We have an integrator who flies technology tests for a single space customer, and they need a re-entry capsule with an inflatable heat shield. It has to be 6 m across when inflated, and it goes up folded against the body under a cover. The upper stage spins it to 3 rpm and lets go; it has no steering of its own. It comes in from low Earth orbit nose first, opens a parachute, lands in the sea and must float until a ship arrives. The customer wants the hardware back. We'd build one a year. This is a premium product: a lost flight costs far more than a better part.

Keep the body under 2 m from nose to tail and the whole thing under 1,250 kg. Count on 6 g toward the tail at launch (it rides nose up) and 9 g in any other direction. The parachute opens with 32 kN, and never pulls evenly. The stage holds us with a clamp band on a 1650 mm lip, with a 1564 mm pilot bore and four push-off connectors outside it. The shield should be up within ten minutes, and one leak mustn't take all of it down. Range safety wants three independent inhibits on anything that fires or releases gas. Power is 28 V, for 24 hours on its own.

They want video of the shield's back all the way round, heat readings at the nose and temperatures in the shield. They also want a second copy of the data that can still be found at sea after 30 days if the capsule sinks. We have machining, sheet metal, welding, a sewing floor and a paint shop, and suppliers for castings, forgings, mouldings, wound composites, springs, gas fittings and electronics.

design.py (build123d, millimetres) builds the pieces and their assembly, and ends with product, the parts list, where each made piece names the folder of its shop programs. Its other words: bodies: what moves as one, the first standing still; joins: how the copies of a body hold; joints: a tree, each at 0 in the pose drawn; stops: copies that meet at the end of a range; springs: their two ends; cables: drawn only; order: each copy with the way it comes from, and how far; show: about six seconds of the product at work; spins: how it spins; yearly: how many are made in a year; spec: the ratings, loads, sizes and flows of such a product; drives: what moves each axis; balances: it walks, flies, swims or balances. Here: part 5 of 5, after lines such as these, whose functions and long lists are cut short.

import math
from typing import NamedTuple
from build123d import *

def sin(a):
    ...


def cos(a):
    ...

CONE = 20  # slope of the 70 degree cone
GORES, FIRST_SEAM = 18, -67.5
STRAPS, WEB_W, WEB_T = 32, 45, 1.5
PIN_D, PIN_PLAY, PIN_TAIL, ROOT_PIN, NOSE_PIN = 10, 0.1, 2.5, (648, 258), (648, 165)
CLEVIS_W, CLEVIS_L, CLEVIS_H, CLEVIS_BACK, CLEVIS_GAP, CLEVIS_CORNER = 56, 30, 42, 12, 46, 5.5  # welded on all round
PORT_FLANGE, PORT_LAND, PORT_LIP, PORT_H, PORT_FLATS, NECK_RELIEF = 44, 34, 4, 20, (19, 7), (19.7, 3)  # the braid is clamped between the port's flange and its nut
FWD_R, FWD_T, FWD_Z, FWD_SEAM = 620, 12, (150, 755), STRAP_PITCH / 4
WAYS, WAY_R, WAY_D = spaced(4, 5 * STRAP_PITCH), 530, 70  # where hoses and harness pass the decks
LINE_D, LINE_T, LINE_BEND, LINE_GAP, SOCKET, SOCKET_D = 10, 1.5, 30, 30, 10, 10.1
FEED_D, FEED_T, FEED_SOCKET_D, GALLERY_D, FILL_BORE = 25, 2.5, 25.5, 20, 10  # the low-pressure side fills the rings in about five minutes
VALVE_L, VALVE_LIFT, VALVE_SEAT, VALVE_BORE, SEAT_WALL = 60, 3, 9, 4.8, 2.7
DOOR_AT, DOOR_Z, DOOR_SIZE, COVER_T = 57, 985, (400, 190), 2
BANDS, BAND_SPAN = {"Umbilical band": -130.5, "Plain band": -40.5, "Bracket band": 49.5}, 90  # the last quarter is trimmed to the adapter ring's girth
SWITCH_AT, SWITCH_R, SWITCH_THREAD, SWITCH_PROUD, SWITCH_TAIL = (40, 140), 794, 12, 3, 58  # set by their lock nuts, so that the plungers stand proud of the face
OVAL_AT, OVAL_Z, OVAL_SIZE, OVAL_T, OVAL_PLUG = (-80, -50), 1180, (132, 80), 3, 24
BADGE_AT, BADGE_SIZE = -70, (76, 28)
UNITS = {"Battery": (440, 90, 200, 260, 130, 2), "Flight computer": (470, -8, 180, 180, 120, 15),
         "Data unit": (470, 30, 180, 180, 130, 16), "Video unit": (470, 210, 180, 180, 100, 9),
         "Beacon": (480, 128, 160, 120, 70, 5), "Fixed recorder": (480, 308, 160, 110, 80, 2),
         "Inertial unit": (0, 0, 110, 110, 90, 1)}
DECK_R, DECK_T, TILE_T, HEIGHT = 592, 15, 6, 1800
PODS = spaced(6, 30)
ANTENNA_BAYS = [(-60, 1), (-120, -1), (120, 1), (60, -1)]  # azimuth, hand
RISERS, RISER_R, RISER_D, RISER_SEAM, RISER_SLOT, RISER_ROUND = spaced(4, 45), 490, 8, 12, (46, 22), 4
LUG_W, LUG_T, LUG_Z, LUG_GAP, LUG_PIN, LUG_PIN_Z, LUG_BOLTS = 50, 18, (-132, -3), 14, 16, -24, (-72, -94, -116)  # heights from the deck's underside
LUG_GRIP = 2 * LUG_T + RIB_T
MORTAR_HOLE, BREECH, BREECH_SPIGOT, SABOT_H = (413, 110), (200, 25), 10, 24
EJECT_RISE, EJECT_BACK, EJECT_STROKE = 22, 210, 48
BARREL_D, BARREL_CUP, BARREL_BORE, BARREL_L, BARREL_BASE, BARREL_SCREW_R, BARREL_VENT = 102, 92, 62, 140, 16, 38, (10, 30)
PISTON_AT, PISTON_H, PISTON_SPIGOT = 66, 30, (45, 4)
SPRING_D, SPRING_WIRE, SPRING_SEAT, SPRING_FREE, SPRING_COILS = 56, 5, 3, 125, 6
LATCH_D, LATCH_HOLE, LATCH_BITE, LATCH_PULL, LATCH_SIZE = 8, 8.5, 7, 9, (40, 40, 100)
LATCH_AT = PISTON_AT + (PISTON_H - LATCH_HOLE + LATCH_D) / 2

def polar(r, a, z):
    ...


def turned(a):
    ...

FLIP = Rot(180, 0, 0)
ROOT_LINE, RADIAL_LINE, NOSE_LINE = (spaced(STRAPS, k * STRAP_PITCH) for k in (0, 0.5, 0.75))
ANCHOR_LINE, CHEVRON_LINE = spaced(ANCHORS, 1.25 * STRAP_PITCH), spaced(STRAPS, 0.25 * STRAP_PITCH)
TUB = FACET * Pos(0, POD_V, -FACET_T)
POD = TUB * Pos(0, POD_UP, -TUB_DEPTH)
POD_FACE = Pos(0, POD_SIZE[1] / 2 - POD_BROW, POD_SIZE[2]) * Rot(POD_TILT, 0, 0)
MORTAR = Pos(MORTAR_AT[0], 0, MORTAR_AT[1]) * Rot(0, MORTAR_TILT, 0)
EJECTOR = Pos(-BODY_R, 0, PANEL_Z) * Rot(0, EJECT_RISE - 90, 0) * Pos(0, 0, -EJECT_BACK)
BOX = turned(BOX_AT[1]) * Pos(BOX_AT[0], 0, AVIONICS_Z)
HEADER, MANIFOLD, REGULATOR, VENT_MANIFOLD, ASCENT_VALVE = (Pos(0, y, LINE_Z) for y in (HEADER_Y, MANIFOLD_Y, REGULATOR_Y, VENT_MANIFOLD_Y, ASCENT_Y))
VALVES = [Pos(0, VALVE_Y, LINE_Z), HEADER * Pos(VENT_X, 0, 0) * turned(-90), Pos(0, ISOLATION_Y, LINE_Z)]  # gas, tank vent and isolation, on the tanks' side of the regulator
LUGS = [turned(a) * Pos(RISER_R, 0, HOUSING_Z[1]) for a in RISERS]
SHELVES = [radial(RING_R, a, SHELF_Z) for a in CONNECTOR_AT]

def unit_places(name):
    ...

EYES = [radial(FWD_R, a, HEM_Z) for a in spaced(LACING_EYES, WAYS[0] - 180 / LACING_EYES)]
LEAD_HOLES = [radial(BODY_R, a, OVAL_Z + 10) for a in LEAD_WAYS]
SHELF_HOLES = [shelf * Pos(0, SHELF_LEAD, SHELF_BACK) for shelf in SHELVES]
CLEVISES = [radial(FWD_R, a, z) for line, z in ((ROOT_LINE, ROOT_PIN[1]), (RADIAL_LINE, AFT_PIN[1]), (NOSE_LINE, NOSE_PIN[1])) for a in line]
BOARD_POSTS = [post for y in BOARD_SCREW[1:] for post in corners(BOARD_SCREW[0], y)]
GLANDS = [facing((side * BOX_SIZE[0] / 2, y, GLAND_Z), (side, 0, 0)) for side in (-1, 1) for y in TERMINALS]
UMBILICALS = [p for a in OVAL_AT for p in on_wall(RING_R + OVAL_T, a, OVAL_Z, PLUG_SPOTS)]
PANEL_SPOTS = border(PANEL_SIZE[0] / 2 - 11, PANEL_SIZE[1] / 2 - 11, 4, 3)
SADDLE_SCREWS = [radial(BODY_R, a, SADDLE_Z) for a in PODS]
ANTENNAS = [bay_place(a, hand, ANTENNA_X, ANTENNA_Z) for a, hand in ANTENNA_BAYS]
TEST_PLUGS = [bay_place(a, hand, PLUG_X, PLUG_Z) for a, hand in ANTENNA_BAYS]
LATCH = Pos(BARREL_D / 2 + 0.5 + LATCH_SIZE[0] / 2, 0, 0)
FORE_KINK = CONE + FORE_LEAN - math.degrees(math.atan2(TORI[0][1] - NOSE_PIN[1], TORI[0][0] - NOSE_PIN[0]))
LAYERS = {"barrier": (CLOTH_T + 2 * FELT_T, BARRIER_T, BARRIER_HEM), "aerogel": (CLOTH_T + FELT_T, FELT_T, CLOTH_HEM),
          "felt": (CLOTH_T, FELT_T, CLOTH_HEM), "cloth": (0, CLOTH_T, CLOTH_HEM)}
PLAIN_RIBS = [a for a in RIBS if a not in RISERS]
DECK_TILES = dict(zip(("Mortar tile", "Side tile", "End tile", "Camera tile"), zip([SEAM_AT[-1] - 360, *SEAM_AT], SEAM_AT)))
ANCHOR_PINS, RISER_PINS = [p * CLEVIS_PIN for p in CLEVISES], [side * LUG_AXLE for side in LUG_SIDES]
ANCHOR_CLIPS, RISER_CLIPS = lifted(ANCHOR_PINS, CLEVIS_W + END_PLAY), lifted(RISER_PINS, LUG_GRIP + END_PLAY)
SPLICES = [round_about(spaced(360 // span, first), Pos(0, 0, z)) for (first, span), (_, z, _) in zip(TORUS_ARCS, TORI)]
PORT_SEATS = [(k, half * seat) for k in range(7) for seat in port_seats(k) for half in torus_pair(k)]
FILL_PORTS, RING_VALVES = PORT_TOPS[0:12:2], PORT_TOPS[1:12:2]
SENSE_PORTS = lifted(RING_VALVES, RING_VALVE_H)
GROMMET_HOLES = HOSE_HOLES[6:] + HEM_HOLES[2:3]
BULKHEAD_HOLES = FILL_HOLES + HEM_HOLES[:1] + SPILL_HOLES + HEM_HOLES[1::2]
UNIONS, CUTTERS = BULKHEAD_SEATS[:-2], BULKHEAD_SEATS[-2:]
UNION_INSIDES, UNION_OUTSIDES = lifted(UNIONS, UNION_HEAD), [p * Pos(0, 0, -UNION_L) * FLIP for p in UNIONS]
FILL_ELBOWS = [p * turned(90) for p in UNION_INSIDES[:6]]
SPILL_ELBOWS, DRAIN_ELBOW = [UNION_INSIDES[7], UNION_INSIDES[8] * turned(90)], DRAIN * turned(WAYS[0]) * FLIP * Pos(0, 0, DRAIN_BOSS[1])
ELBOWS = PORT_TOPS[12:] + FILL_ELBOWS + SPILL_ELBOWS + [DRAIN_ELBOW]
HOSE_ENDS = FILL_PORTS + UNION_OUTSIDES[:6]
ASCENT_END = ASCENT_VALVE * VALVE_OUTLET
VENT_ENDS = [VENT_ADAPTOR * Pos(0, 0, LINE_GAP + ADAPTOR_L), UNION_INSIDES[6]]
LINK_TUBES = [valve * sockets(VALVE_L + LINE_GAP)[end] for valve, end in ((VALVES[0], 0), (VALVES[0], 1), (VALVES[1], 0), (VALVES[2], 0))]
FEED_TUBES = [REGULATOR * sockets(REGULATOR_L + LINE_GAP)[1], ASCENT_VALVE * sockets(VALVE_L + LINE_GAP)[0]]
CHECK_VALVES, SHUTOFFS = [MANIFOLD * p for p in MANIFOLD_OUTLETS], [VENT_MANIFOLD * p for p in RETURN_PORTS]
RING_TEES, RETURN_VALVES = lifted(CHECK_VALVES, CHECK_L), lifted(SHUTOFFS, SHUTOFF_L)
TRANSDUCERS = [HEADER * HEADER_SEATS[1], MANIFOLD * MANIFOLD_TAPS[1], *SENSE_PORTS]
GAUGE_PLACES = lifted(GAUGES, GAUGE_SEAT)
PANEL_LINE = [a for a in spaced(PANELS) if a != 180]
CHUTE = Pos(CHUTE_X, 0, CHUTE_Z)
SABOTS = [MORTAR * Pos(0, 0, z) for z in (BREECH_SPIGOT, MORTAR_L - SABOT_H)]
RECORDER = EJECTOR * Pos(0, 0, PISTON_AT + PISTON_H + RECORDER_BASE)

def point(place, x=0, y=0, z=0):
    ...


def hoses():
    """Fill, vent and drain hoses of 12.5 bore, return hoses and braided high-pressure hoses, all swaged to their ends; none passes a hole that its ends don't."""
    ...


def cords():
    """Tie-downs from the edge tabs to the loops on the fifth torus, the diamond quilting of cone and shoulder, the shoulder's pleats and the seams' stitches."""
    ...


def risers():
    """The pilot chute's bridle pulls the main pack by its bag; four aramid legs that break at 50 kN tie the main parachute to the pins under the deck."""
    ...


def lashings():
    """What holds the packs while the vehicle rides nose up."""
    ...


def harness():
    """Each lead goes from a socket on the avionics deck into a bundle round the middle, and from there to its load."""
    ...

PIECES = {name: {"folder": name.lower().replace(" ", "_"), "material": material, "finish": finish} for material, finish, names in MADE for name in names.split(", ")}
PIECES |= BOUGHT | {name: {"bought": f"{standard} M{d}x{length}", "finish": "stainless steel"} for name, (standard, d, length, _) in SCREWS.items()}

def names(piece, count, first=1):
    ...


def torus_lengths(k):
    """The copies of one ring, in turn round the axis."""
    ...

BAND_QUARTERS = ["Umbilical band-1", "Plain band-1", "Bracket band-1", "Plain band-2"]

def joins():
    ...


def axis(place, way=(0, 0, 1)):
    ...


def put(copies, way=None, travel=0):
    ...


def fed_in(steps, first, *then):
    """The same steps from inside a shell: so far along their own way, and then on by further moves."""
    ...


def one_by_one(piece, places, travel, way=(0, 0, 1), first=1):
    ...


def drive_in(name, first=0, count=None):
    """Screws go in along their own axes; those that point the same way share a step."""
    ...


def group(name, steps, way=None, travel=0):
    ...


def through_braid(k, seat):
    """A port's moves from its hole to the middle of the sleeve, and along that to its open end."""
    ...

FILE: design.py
def order():
    up, down, fore = (0, 0, 1), (0, 0, -1), (0, -1, 0)
    out = lambda a: [round(v, 5) for v in polar(1, a, 0)]
    around = lambda piece, angles, travel: [step for name, a in zip(names(piece, len(angles)), angles) for step in put(name, out(a), travel)]
    sewn = lambda copies: [{"put": copies, "in_place": "tied"}]

    steps = put("Deck ledge-1") + around("Forward shell", (90 + FWD_SEAM, 270 + FWD_SEAM), 650) + put("Forward flange-1", up, 30) + one_by_one("Clevis", CLEVISES, 50)
    steps += put(names("Flange dowel", 2), up, 20) + one_by_one("Lacing eye", EYES, 15)
    inside = one_by_one("Bulkhead union", UNIONS, 1) + one_by_one("Cover cutter", CUTTERS, 1) + one_by_one("Hose elbow", FILL_ELBOWS + SPILL_ELBOWS, 1, first=5) + put("Vent hose end-2", axis(VENT_ENDS[1]))
    steps += fed_in(inside, 110, (0, 0, 200)) + one_by_one("Neck nut", BULKHEAD_HOLES, 40, first=1 + len(PORT_SEATS)) + put("Vent tee-1", axis(UNION_OUTSIDES[6]), 15)
    gas = put("Manifold-1")
    for tube, unit, way in (("Feed tube-1", "Regulator-1", fore), ("Link tube-2", ["Valve body-1", "Valve plunger-1"], fore), ("Link tube-1", ["Valve body-3", "Valve plunger-3"], fore),
                            ("Link tube-4", "Header-1", fore), ("Link tube-3", ["Valve body-2", "Valve plunger-2"], (1, 0, 0))):
        gas += put(tube, way, 20) + put(unit, way, 20)
    gas += put("Vent adaptor-1", (1, 0, 0), 20)
    vent = put(["Ascent valve-1", "Ascent plunger-1"]) + put("Feed tube-2", fore, 20) + put("Vent manifold-1", fore, 20)
    deck = put("Valve deck-1") + group("gas train", gas, down, 60) + group("ascent vent", vent, down, 60) + drive_in("Block screw")
    deck += put(names("Cradle", 2) + names("Tank stop", 4), up, 30) + drive_in("Cradle screw")
    deck += put(names("Stop pad", 4), up, 200)
    for k in (1, 2):
        deck += group(f"tank {k}", put(f"Tank-{k}") + put(f"Tank liner-{2 * k - 1}", (0, 1, 0), 260) + put(f"Tank liner-{2 * k}", fore, 290), up, 200)
    for k, side in ((1, -1), (2, 1)):  # a band is slid over the tanks' ends, and drawn down until its springs have their fitted length
        band = put(f"Tank band-{k}") + put([f"Draw block-{k}", f"Draw block-{k + 2}"], down, 30)
        deck += fed_in(group(f"band {k}", band, up), 5, (0, 300 * side, 0))
    deck += put(names("Band spring", 4), down, 20) + put(names("Band washer", 4), down, 20) + drive_in("Band screw")
    deck += put(names("Tank line", 2), fore, 220) + put(names("Deck grommet", len(WAYS)), up, 25)
    deck += one_by_one("Check valve", CHECK_VALVES, 15) + put("Relief valve-1", down, 15) + put("Charging hose end-1", (-1, 0, 0), 15) + one_by_one("Transducer", TRANSDUCERS[:2], 15)
    deck += one_by_one("Ring tee", RING_TEES, 15) + one_by_one("Shutoff valve", SHUTOFFS, 15) + one_by_one("Return valve", RETURN_VALVES, 15) + put("Hose fitting-13", axis(ASCENT_END), 15) + put("Vent hose end-1", (1, 0, 0), 15)
    steps += group("valve deck", deck, down, 520) + drive_in("Valve deck screw")
    nose = put("Nose dome-1") + put("Radiometer-1", up, 30) + one_by_one("Flux gauge", GAUGE_PLACES[1:], 30) + drive_in("Gauge screw")
    steps += group("nose", nose, down, 130) + around("Blanket anchor", ANCHOR_LINE, 60) + around("Anchor plate", ANCHOR_LINE, 60) + drive_in("Dome screw")
    steps += one_by_one("Hose grommet", GROMMET_HOLES, 15)

    loops = [names("Root loop", STRAPS), *(names("Pairing loop", STRAPS, 1 + k * STRAPS) for k in range(5)), names("Shoulder loop", STRAPS)]
    for k in range(7):
        for half in (0, 1):
            length = put(f"Torus T{k + 1}-{half + 1}")
            for n, (ring, seat) in enumerate(PORT_SEATS):
                if ring == k and n % 2 == half:
                    length += [{"put": [f"Torus port-{n + 1}"], "path": through_braid(k, seat)}] + put(f"Neck nut-{n + 1}", axis(seat), PORT_H + 1)
            steps += group(f"ring {k + 1} length {half + 1}", length, *((out(90 + 180 * half), 1100) if k == 0 else (up, 500)))
        steps += [step for length in torus_lengths(k) if "Plain" in length for step in put(length, up, 500)]
        steps += [{"put": names(f"Splice sleeve T{k + 1}", len(SPLICES[k])), "in_place": "threaded"}]
        steps += {5: one_by_one("Hose elbow", ELBOWS[:2], 13), 6: one_by_one("Hose elbow", ELBOWS[2:4], 13, first=3)}.get(k, []) + sewn(loops[k])
    steps += [step for strap in ("Fore eye", "Chevron loop", "Radial strap", "Chevron strap", "Fore strap") for step in sewn(names(strap, STRAPS))]
    for k in reversed(range(len(CLEVISES))):
        steps += put(f"Anchor pin-{k + 1}", axis(ANCHOR_PINS[k] * FLIP), CLEVIS_W + 5) + put(f"Anchor clip-{k + 1}", axis(ANCHOR_CLIPS[k], (-1, 0, 0)), 16)
    steps += one_by_one("Hose fitting", HOSE_ENDS, 15) + one_by_one("Ring valve", RING_VALVES, 15) + one_by_one("Transducer", SENSE_PORTS, 15, first=3)
    for layer in LAYERS:
        gores = names(f"{layer.title()} gore", GORES)
        steps += put(f"Nose {layer}-1", down, 150) + sewn(gores[::2]) + sewn(gores[1::2])
    steps += put("Nose tape-1", down, 150) + sewn(names("Cone tape", GORES)) + sewn(names("Shoulder tape", GORES)) + put(names("Edge tab", STRAPS), up, 30)

    # The band's quarters are laid round the adapter ring and welded there; the screw holes are then drilled through both.
    mid = put("Transition ring-1") + put("Mid shell-1", up, 30) + put("Mid shell-2", up, 30) + put("Adapter ring-1", up, 110)
    for k, quarter in enumerate(BAND_QUARTERS):
        mid += put(quarter, out(BANDS["Umbilical band"] + (k + 0.5) * BAND_SPAN), 40)
    mid += put("Clamp ring-1", up, 20) + drive_in("Ring screw") + put(names("Flange dowel", 2, 3), up, 20)
    mid += one_by_one("Separation bracket", SHELVES, 20) + drive_in("Shelf screw") + one_by_one("Lead grommet", SHELF_HOLES, 70, first=1 + len(LEAD_HOLES))
    mid += put(names("Separation connector", len(SHELVES)), up, 30)
    for k in (1, 2):
        mid += fed_in(group(f"switch {k}", put(f"Separation switch-{k}") + put(f"Switch nut-{k}", up, 20), down), 14, polar(-45, SWITCH_AT[k - 1], 0), (0, 0, 90))
    mid += around("Oval plate", OVAL_AT, 20) + around("Tag plate", [BADGE_AT], 20) + drive_in("Plate screw") + drive_in("Tag screw")
    mid += one_by_one("Umbilical socket", UMBILICALS[2:3], 30) + around("Door", (DOOR_AT, DOOR_AT + 180), 20) + drive_in("Door screw")
    avionics = put("Avionics deck-1") + put("Power box-1", up, 20) + drive_in("Box screw") + one_by_one("Gland", [BOX * g for g in GLANDS], 12) + put(names("Standoff", len(BOARD_POSTS)), up, 60)
    avionics += put(["Fill valve-1", *names("Deck grommet", len(WAYS), 1 + len(WAYS))], up, 25)
    avionics += put("Power board-1", up, 60) + drive_in("Board screw") + put("Lid seal-1", up, 20) + put("Power lid-1", up, 20) + drive_in("Lid screw")
    avionics += put([copy for name in UNITS for copy in names(name, len(unit_places(name)))], up, 200) + drive_in("Unit screw")
    steps += group("mid segment", mid, up, 520) + drive_in("Flange screw") + group("avionics", avionics, up, 420) + drive_in("Avionics screw") + put("Charging hose end-2", up, 15)

    along, back = axis(EJECTOR), axis(EJECTOR * FLIP)
    ejector = put("Ejector bracket-1") + put("Ejector gusset-1", (0, 1, 0), 20) + put("Ejector gusset-2", fore, 20) + put("Ejector barrel-1", along, 20) + drive_in("Ejector screw", 0, 4) + put("Ejector spring-1", along, BARREL_L)
    ejector += put("Ejector piston-1", along, BARREL_L) + put("Piston contact-1", along, BARREL_L) + put(["Ejector buffer-1", "Lead bush-1"], back, 25) + put("Piston rod-1", back, 110)
    ejector += fed_in(put(["Latch body-1", "Latch pin-1"], axis(EJECTOR, (1, 0, 0))), 30, axis(EJECTOR, (0, 0, 50)), (0, 120, 0)) + drive_in("Ejector screw", 4, 2)
    aft = put("Foot ring-1") + put("Aft shell-1", up, 30) + put("Aft shell-2", up, 30) + put("Roof pad-1", (1, 0, 0), 50) + one_by_one("Harness saddle", SADDLE_SCREWS, 30, down) + drive_in("Saddle screw")
    aft += one_by_one("Lead grommet", LEAD_HOLES, 15) + around("Access panel", PANEL_LINE, 20)[1:] + around("Port panel", [180], 20) + drive_in("Panel screw", len(PANEL_SPOTS))
    steps += group("aft cylinder", aft, up, 150) + drive_in("Joint screw") + group("ejector", ejector, (1, 0, 0), 200) + drive_in("Bracket screw")

    bays = [a for a, _ in ANTENNA_BAYS]
    housing = put("Housing base-1") + put("Housing skirt-1", down, 20) + put(names("Rib", len(PLAIN_RIBS)) + names("Riser rib", len(RISERS)), up, 20)
    housing += around("Bay wall", (0, 180), 150) + around("Antenna wall", bays, 150)
    housing += put(names("Bay rib", 4), up, 280) + put("Aft deck-1", up, 20) + put(names("Mortar cheek", 2), down, 330) + around("Pod facet", PODS, 130) + around("Bay hood", bays, 130)
    housing += one_by_one("Ground plate", ANTENNAS, 140) + one_by_one("Antenna", ANTENNAS, 140) + fed_in(drive_in("Antenna screw"), 60, (0, 0, -250)) + one_by_one("Test socket", TEST_PLUGS, 150) + drive_in("Plug screw")
    for step in housing:
        step["put"] += [name.replace("Antenna", "Radome") for name in step["put"] if name.startswith("Antenna-")]
    for k, a in enumerate(PODS, 1):
        face = axis(turned(a) * POD * POD_FACE)
        pod = put(f"Pod tub-{k}") + put(f"Pod-{k}", axis(turned(a) * TUB), 60) + drive_in("Pod screw", 2 * k - 2, 2)
        pod += put([f"Camera-{k}", f"Camera lens-{k}"], face, 20) + put([f"Infrared camera-{k}", f"Pod lamp-{k}"], face, 20)
        housing += fed_in(group(f"pod {k}", pod, axis(turned(a) * TUB * FLIP)), 90, (0, 0, -350)) + drive_in("Frame screw", 14 * k - 14, 14)
    muzzle, breech = axis(MORTAR), axis(MORTAR * FLIP)
    housing += group("mortar", put("Breech-1") + put("Mortar tube-1", muzzle, 20), breech, 330) + drive_in("Cheek screw")
    for k, (lug, pin, clip) in enumerate(zip(LUGS, RISER_PINS, RISER_CLIPS), 1):
        inward, drop = axis(lug, (-1, 0, 0)), (0, 0, -350)
        housing += fed_in(put(f"Riser lug-{2 * k - 1}", inward) + put(f"Riser lug-{2 * k}", inward), 10, drop)
        housing += drive_in("Lug screw", 3 * k - 3, 3) + put(names("Lug nut", 3, 3 * k - 2), axis(pin), 14)
        housing += fed_in(put(f"Riser pin-{k}", axis(pin * FLIP)), LUG_GRIP + 18, drop) + put(f"Riser clip-{k}", axis(clip, (-1, 0, 0)), 24)
    bay = put("Parachute bay-1") + put("Drain boss-1", down, 20) + put(f"Hose elbow-{len(ELBOWS)}", down, 15)
    housing += put(["Camera-7", "Camera lens-7"], up, 30) + group("bay", bay, up, 520) + drive_in("Bay screw") + put([f"{tile}-1" for tile in DECK_TILES], up, 20)
    steps += group("aft housing", housing, up, 200) + drive_in("Skirt screw")

    steps += group("sabot", put("Sabot-1") + put("Mortar seal-1", muzzle, 20), muzzle, 350)
    charge = put("Mortar lid-1") + put("Pilot chute-1", breech, 20)
    main = put("Main parachute-1") + put("Parachute lid-1", up, 20) + put(["Hub tile-1", *names("Lid tile", 6)], up, 20)
    recorder = put("Recorder base-1") + put("Recorder keel-1", along, 40) + put("Recorder contact-1", back, 40) + put("Board carrier-1", along, 40)
    recorder += put("Recorder board-1", along, 40) + put("Recorder nose-1", along, 60)
    steps += group("main pack", main, up, 480) + group("pilot pack", charge, muzzle, 350) + group("recorder", recorder, along, 160)

    # The cartridge goes into the loaded mortar last, through the window beside it; then the vehicle is closed and armed.
    steps += fed_in(put("Gas cartridge-1", breech), 30, (0, 0, -118), (550, 0, 0)) + around("Access panel", PANEL_LINE[:1], 20) + drive_in("Panel screw", 0, len(PANEL_SPOTS))
    return steps + one_by_one("Battery plug", UMBILICALS[3:], 30) + one_by_one("Arming plug", UMBILICALS[:2], 30)


def slide(name, moves, place, way, travel, on="vehicle", **words):
    return {"name": name, "type": "slide", "on": on, "moves": moves, "at": list(point(place)), "axis": axis(place, way), "range": [0, travel], **words}


product = {
    "name": "Inflatable re-entry vehicle, 6 m",
    "yearly": 1,
    "pieces": PIECES,
    "bodies": {"vehicle": [], "gas plunger": ["Valve plunger-1"], "vent plunger": ["Valve plunger-2"], "isolation plunger": ["Valve plunger-3"],
               "ascent plunger": ["Ascent plunger-1"], "latch pin": ["Latch pin-1"],
               "piston": ["Ejector piston-1", "Piston rod-1", "Piston contact-1"], "recorder": ["Recorder base-1", "Recorder contact-1", "Recorder keel-1", "Board carrier-1", "Recorder board-1", "Recorder nose-1"],
               "sabot": ["Sabot-1", "Mortar seal-1"], "pilot pack": ["Pilot chute-1", "Mortar lid-1"],
               "main pack": ["Main parachute-1", "Parachute lid-1", "Hub tile-1", *names("Lid tile", 6)]},
    "joins": joins(),

    "joints": [slide("gas valve", "gas plunger", VALVES[0] * Pos(0, 0, -30), (0, 0, -1), VALVE_LIFT),
               slide("vent valve", "vent plunger", VALVES[1] * Pos(0, 0, -30), (0, 0, -1), VALVE_LIFT),
               slide("isolation valve", "isolation plunger", VALVES[2] * Pos(0, 0, -30), (0, 0, -1), VALVE_LIFT),
               slide("ascent valve", "ascent plunger", ASCENT_VALVE * Pos(0, 0, -30), (0, 0, -1), VALVE_LIFT),
               slide("latch", "latch pin", EJECTOR * LATCH * Pos(0, 0, LATCH_AT), (1, 0, 0), LATCH_PULL),
               slide("ejector", "piston", EJECTOR * Pos(0, 0, PISTON_AT), (0, 0, 1), EJECT_STROKE, after={"latch": LATCH_PULL}, holds_by=["Latch pin-1", "Ejector piston-1"]),
               slide("recorder", "recorder", RECORDER, (0, 0, 1), 900, "piston", comes_out=True),
               slide("mortar", "sabot", SABOTS[0], (0, 0, 1), 600, comes_out=True),
               slide("pilot chute", "pilot pack", SABOTS[1], (0, 0, 1), 1200, "sabot", comes_out=True),
               slide("main parachute", "main pack", CHUTE, (0, 0, 1), 1100, comes_out=True)],
    "stops": [{"joint": "ejector", "at": EJECT_STROKE, "between": ["Piston rod-1", "Ejector buffer-1"]},
              {"joint": "mortar", "at": 0, "between": ["Sabot-1", "Breech-1"]},
              {"joint": "main parachute", "at": 0, "between": ["Main parachute-1", "Parachute bay-1"]}],
    "drives": [{"joint": "gas valve", "by": ["Valve body-1", "Valve plunger-1"], "rated": 60, "peak": 90, "speed": 100},
               {"joint": "vent valve", "by": ["Valve body-2", "Valve plunger-2"], "rated": 60, "peak": 90, "speed": 100},
               {"joint": "isolation valve", "by": ["Valve body-3", "Valve plunger-3"], "rated": 60, "peak": 90, "speed": 100},
               {"joint": "ascent valve", "by": ["Ascent valve-1", "Ascent plunger-1"], "rated": 60, "peak": 90, "speed": 100},
               {"joint": "latch", "by": ["Latch body-1", "Latch pin-1"], "rated": 445, "peak": 445, "speed": 100}],
    "springs": [{"copy": "Ejector spring-1", "from": ["vehicle", list(point(EJECTOR, z=BARREL_BASE - SPRING_SEAT))], "to": ["piston", list(point(EJECTOR, z=PISTON_AT))]}],
    "spins": {"axis": [0, 0, 1], "at": [0, 0, 0]},
    # Rails, from two 28 V 60 Ah batteries, each through a 15 A fuse on the power board; the battery plug is the main switch, and both are off without it:
    #   28 V bus, 2 A, through a 5 A fuse: flight computer, which sleeps until the umbilical wakes it, and through it the data unit, beacon, fixed recorder and inertial unit
    #   28 V switched, 2 A, through a 4 A fuse: video unit, and from it six pods (camera, infrared camera, lamp) and the parachute camera
    #   28 V drives, 4 A, through a 10 A fuse and the first arming plug: isolation, gas and vent valves and the ascent valve's closing coil 1 A each, latch 2 A;
    #   one MOSFET and one lead each. The ascent valve's lead goes on to the closing coils of the six shut-off valves, 0.25 A each. The ground crew opens all seven valves
    #   through the umbilical, from a supply with three separate hand switches in series, and they stay open until the sequencer shuts them.
    #   28 V firing, 3 A, through a 10 A fuse and the second arming plug: two cover cutters, and later the mortar's cartridge; a 5 A fuse, a relay, a MOSFET and a lead each
    #   Pulling the arming plugs is the stop. With them in, three independent inhibits stand in series with each load: a pair of latching relays in parallel, which only the
    #   upper stage sets, each through its own separation connector; an arm relay on the flight computer's own line; and the sequencer's MOSFET. At rest the arm relays part
    #   both legs of each initiator and short them together, and the mortar's relay is fed through both separation switches in series. All relays are hermetic, and bear 200 g.
    #   5 V, 30 mA, on the board: the sequencer, which the flight computer commands over its own lead
    #   3 V, in the ejectable recorder: its own lithium cell with a built-in PTC, switched off until the fixed recorder wakes it and feeds it data through the piston's contacts;
    #   afloat it draws 1.2 mA on average, which lasts 50 days
    # The data unit reads the nose gauges, eight transducers and the thermocouples; the beacon feeds four antennas.
    "cables": hoses() + cords() + risers() + lashings() + harness(),
    "order": order(),
    "show": [{"move": {"ascent valve": VALVE_LIFT}, "seconds": 0.2}, {"move": {"ascent valve": 0, "isolation valve": VALVE_LIFT}, "seconds": 0.2},
             {"move": {"gas valve": VALVE_LIFT}, "seconds": 0.2}, {"move": {"spin": 360, "gas valve": 0, "isolation valve": 0}, "seconds": 2.4, "steady": True},
             {"move": {"vent valve": VALVE_LIFT, "latch": LATCH_PULL}, "seconds": 0.3}, {"move": {"ejector": EJECT_STROKE}, "seconds": 0.2},
             {"move": {"recorder": 900}, "seconds": 0.8}, {"move": {"mortar": 600}, "seconds": 0.4}, {"move": {"pilot chute": 600}, "seconds": 0.4},
             {"move": {"pilot chute": 1200, "main parachute": 1100}, "seconds": 1.2}],
    "balances": True,  # it flies
    # The mass is an estimate of the entry mass.
    "spec": {"size": [6000, 6000, HEIGHT], "grams": 1100000, "volts": 28,
             # a root loop and a fore strap at 9 g, either kind of riser when only two take the main parachute's opening, the mortar's recoil, and the two sides of the regulator
             "loads": [{"on": "Anchor pin-1", "newtons": 3200, "way": [cos(41), 0, sin(41)], "at": [ROOT_PIN[0], 0, ROOT_PIN[1]]},
                       {"on": f"Anchor pin-{2 * STRAPS + 1}", "newtons": 5000, "way": axis(turned(NOSE_LINE[0]), (cos(CONE - FORE_KINK), 0, sin(CONE - FORE_KINK))),
                        "at": list(polar(NOSE_PIN[0], NOSE_LINE[0], NOSE_PIN[1]))},
                       *({"on": f"Riser pin-{k + 1}", "newtons": 16000, "way": [0, 0, 1], "at": list(point(LUGS[k], z=LUG_PIN_Z))} for k in (0, 1)),
                       {"on": "Breech-1", "newtons": 10000, "way": axis(MORTAR * FLIP), "at": list(point(MORTAR, 40, 0, BREECH_SPIGOT))},
                       {"in": "Tank line-1", "bar": 210}, {"in": "Feed tube-1", "bar": 1.6}],
             "flows": [{"of": "nitrogen", "bar": 210, "in": list(point(HEADER, 12)), "out": list(point(out)), "open": {valve: VALVE_LIFT}, "shut": {valve: 0}, "bore": 3}
                       for valve, out in (("isolation valve", LINK_TUBES[0]), ("vent valve", VALVES[1] * Pos(0, VALVE_L / 2 - SOCKET - 3, 0)))]
             + [{"of": "nitrogen", "bar": 210, "in": list(point(LINK_TUBES[0])), "out": list(point(LINK_TUBES[1])), "open": {"gas valve": VALVE_LIFT}, "shut": {"gas valve": 0}, "bore": 3},
                {"of": "nitrogen", "bar": 1.35, "in": list(point(FEED_TUBES[0])), "out": list(point(RING_TEES[2], z=25)), "bore": FILL_BORE - 1},
                {"of": "air", "bar": 1.35, "in": list(point(RETURN_VALVES[0], z=25)), "out": list(point(ASCENT_END, z=20)), "open": {"ascent valve": VALVE_LIFT}, "shut": {"ascent valve": 0}, "bore": 2.5}]},
}
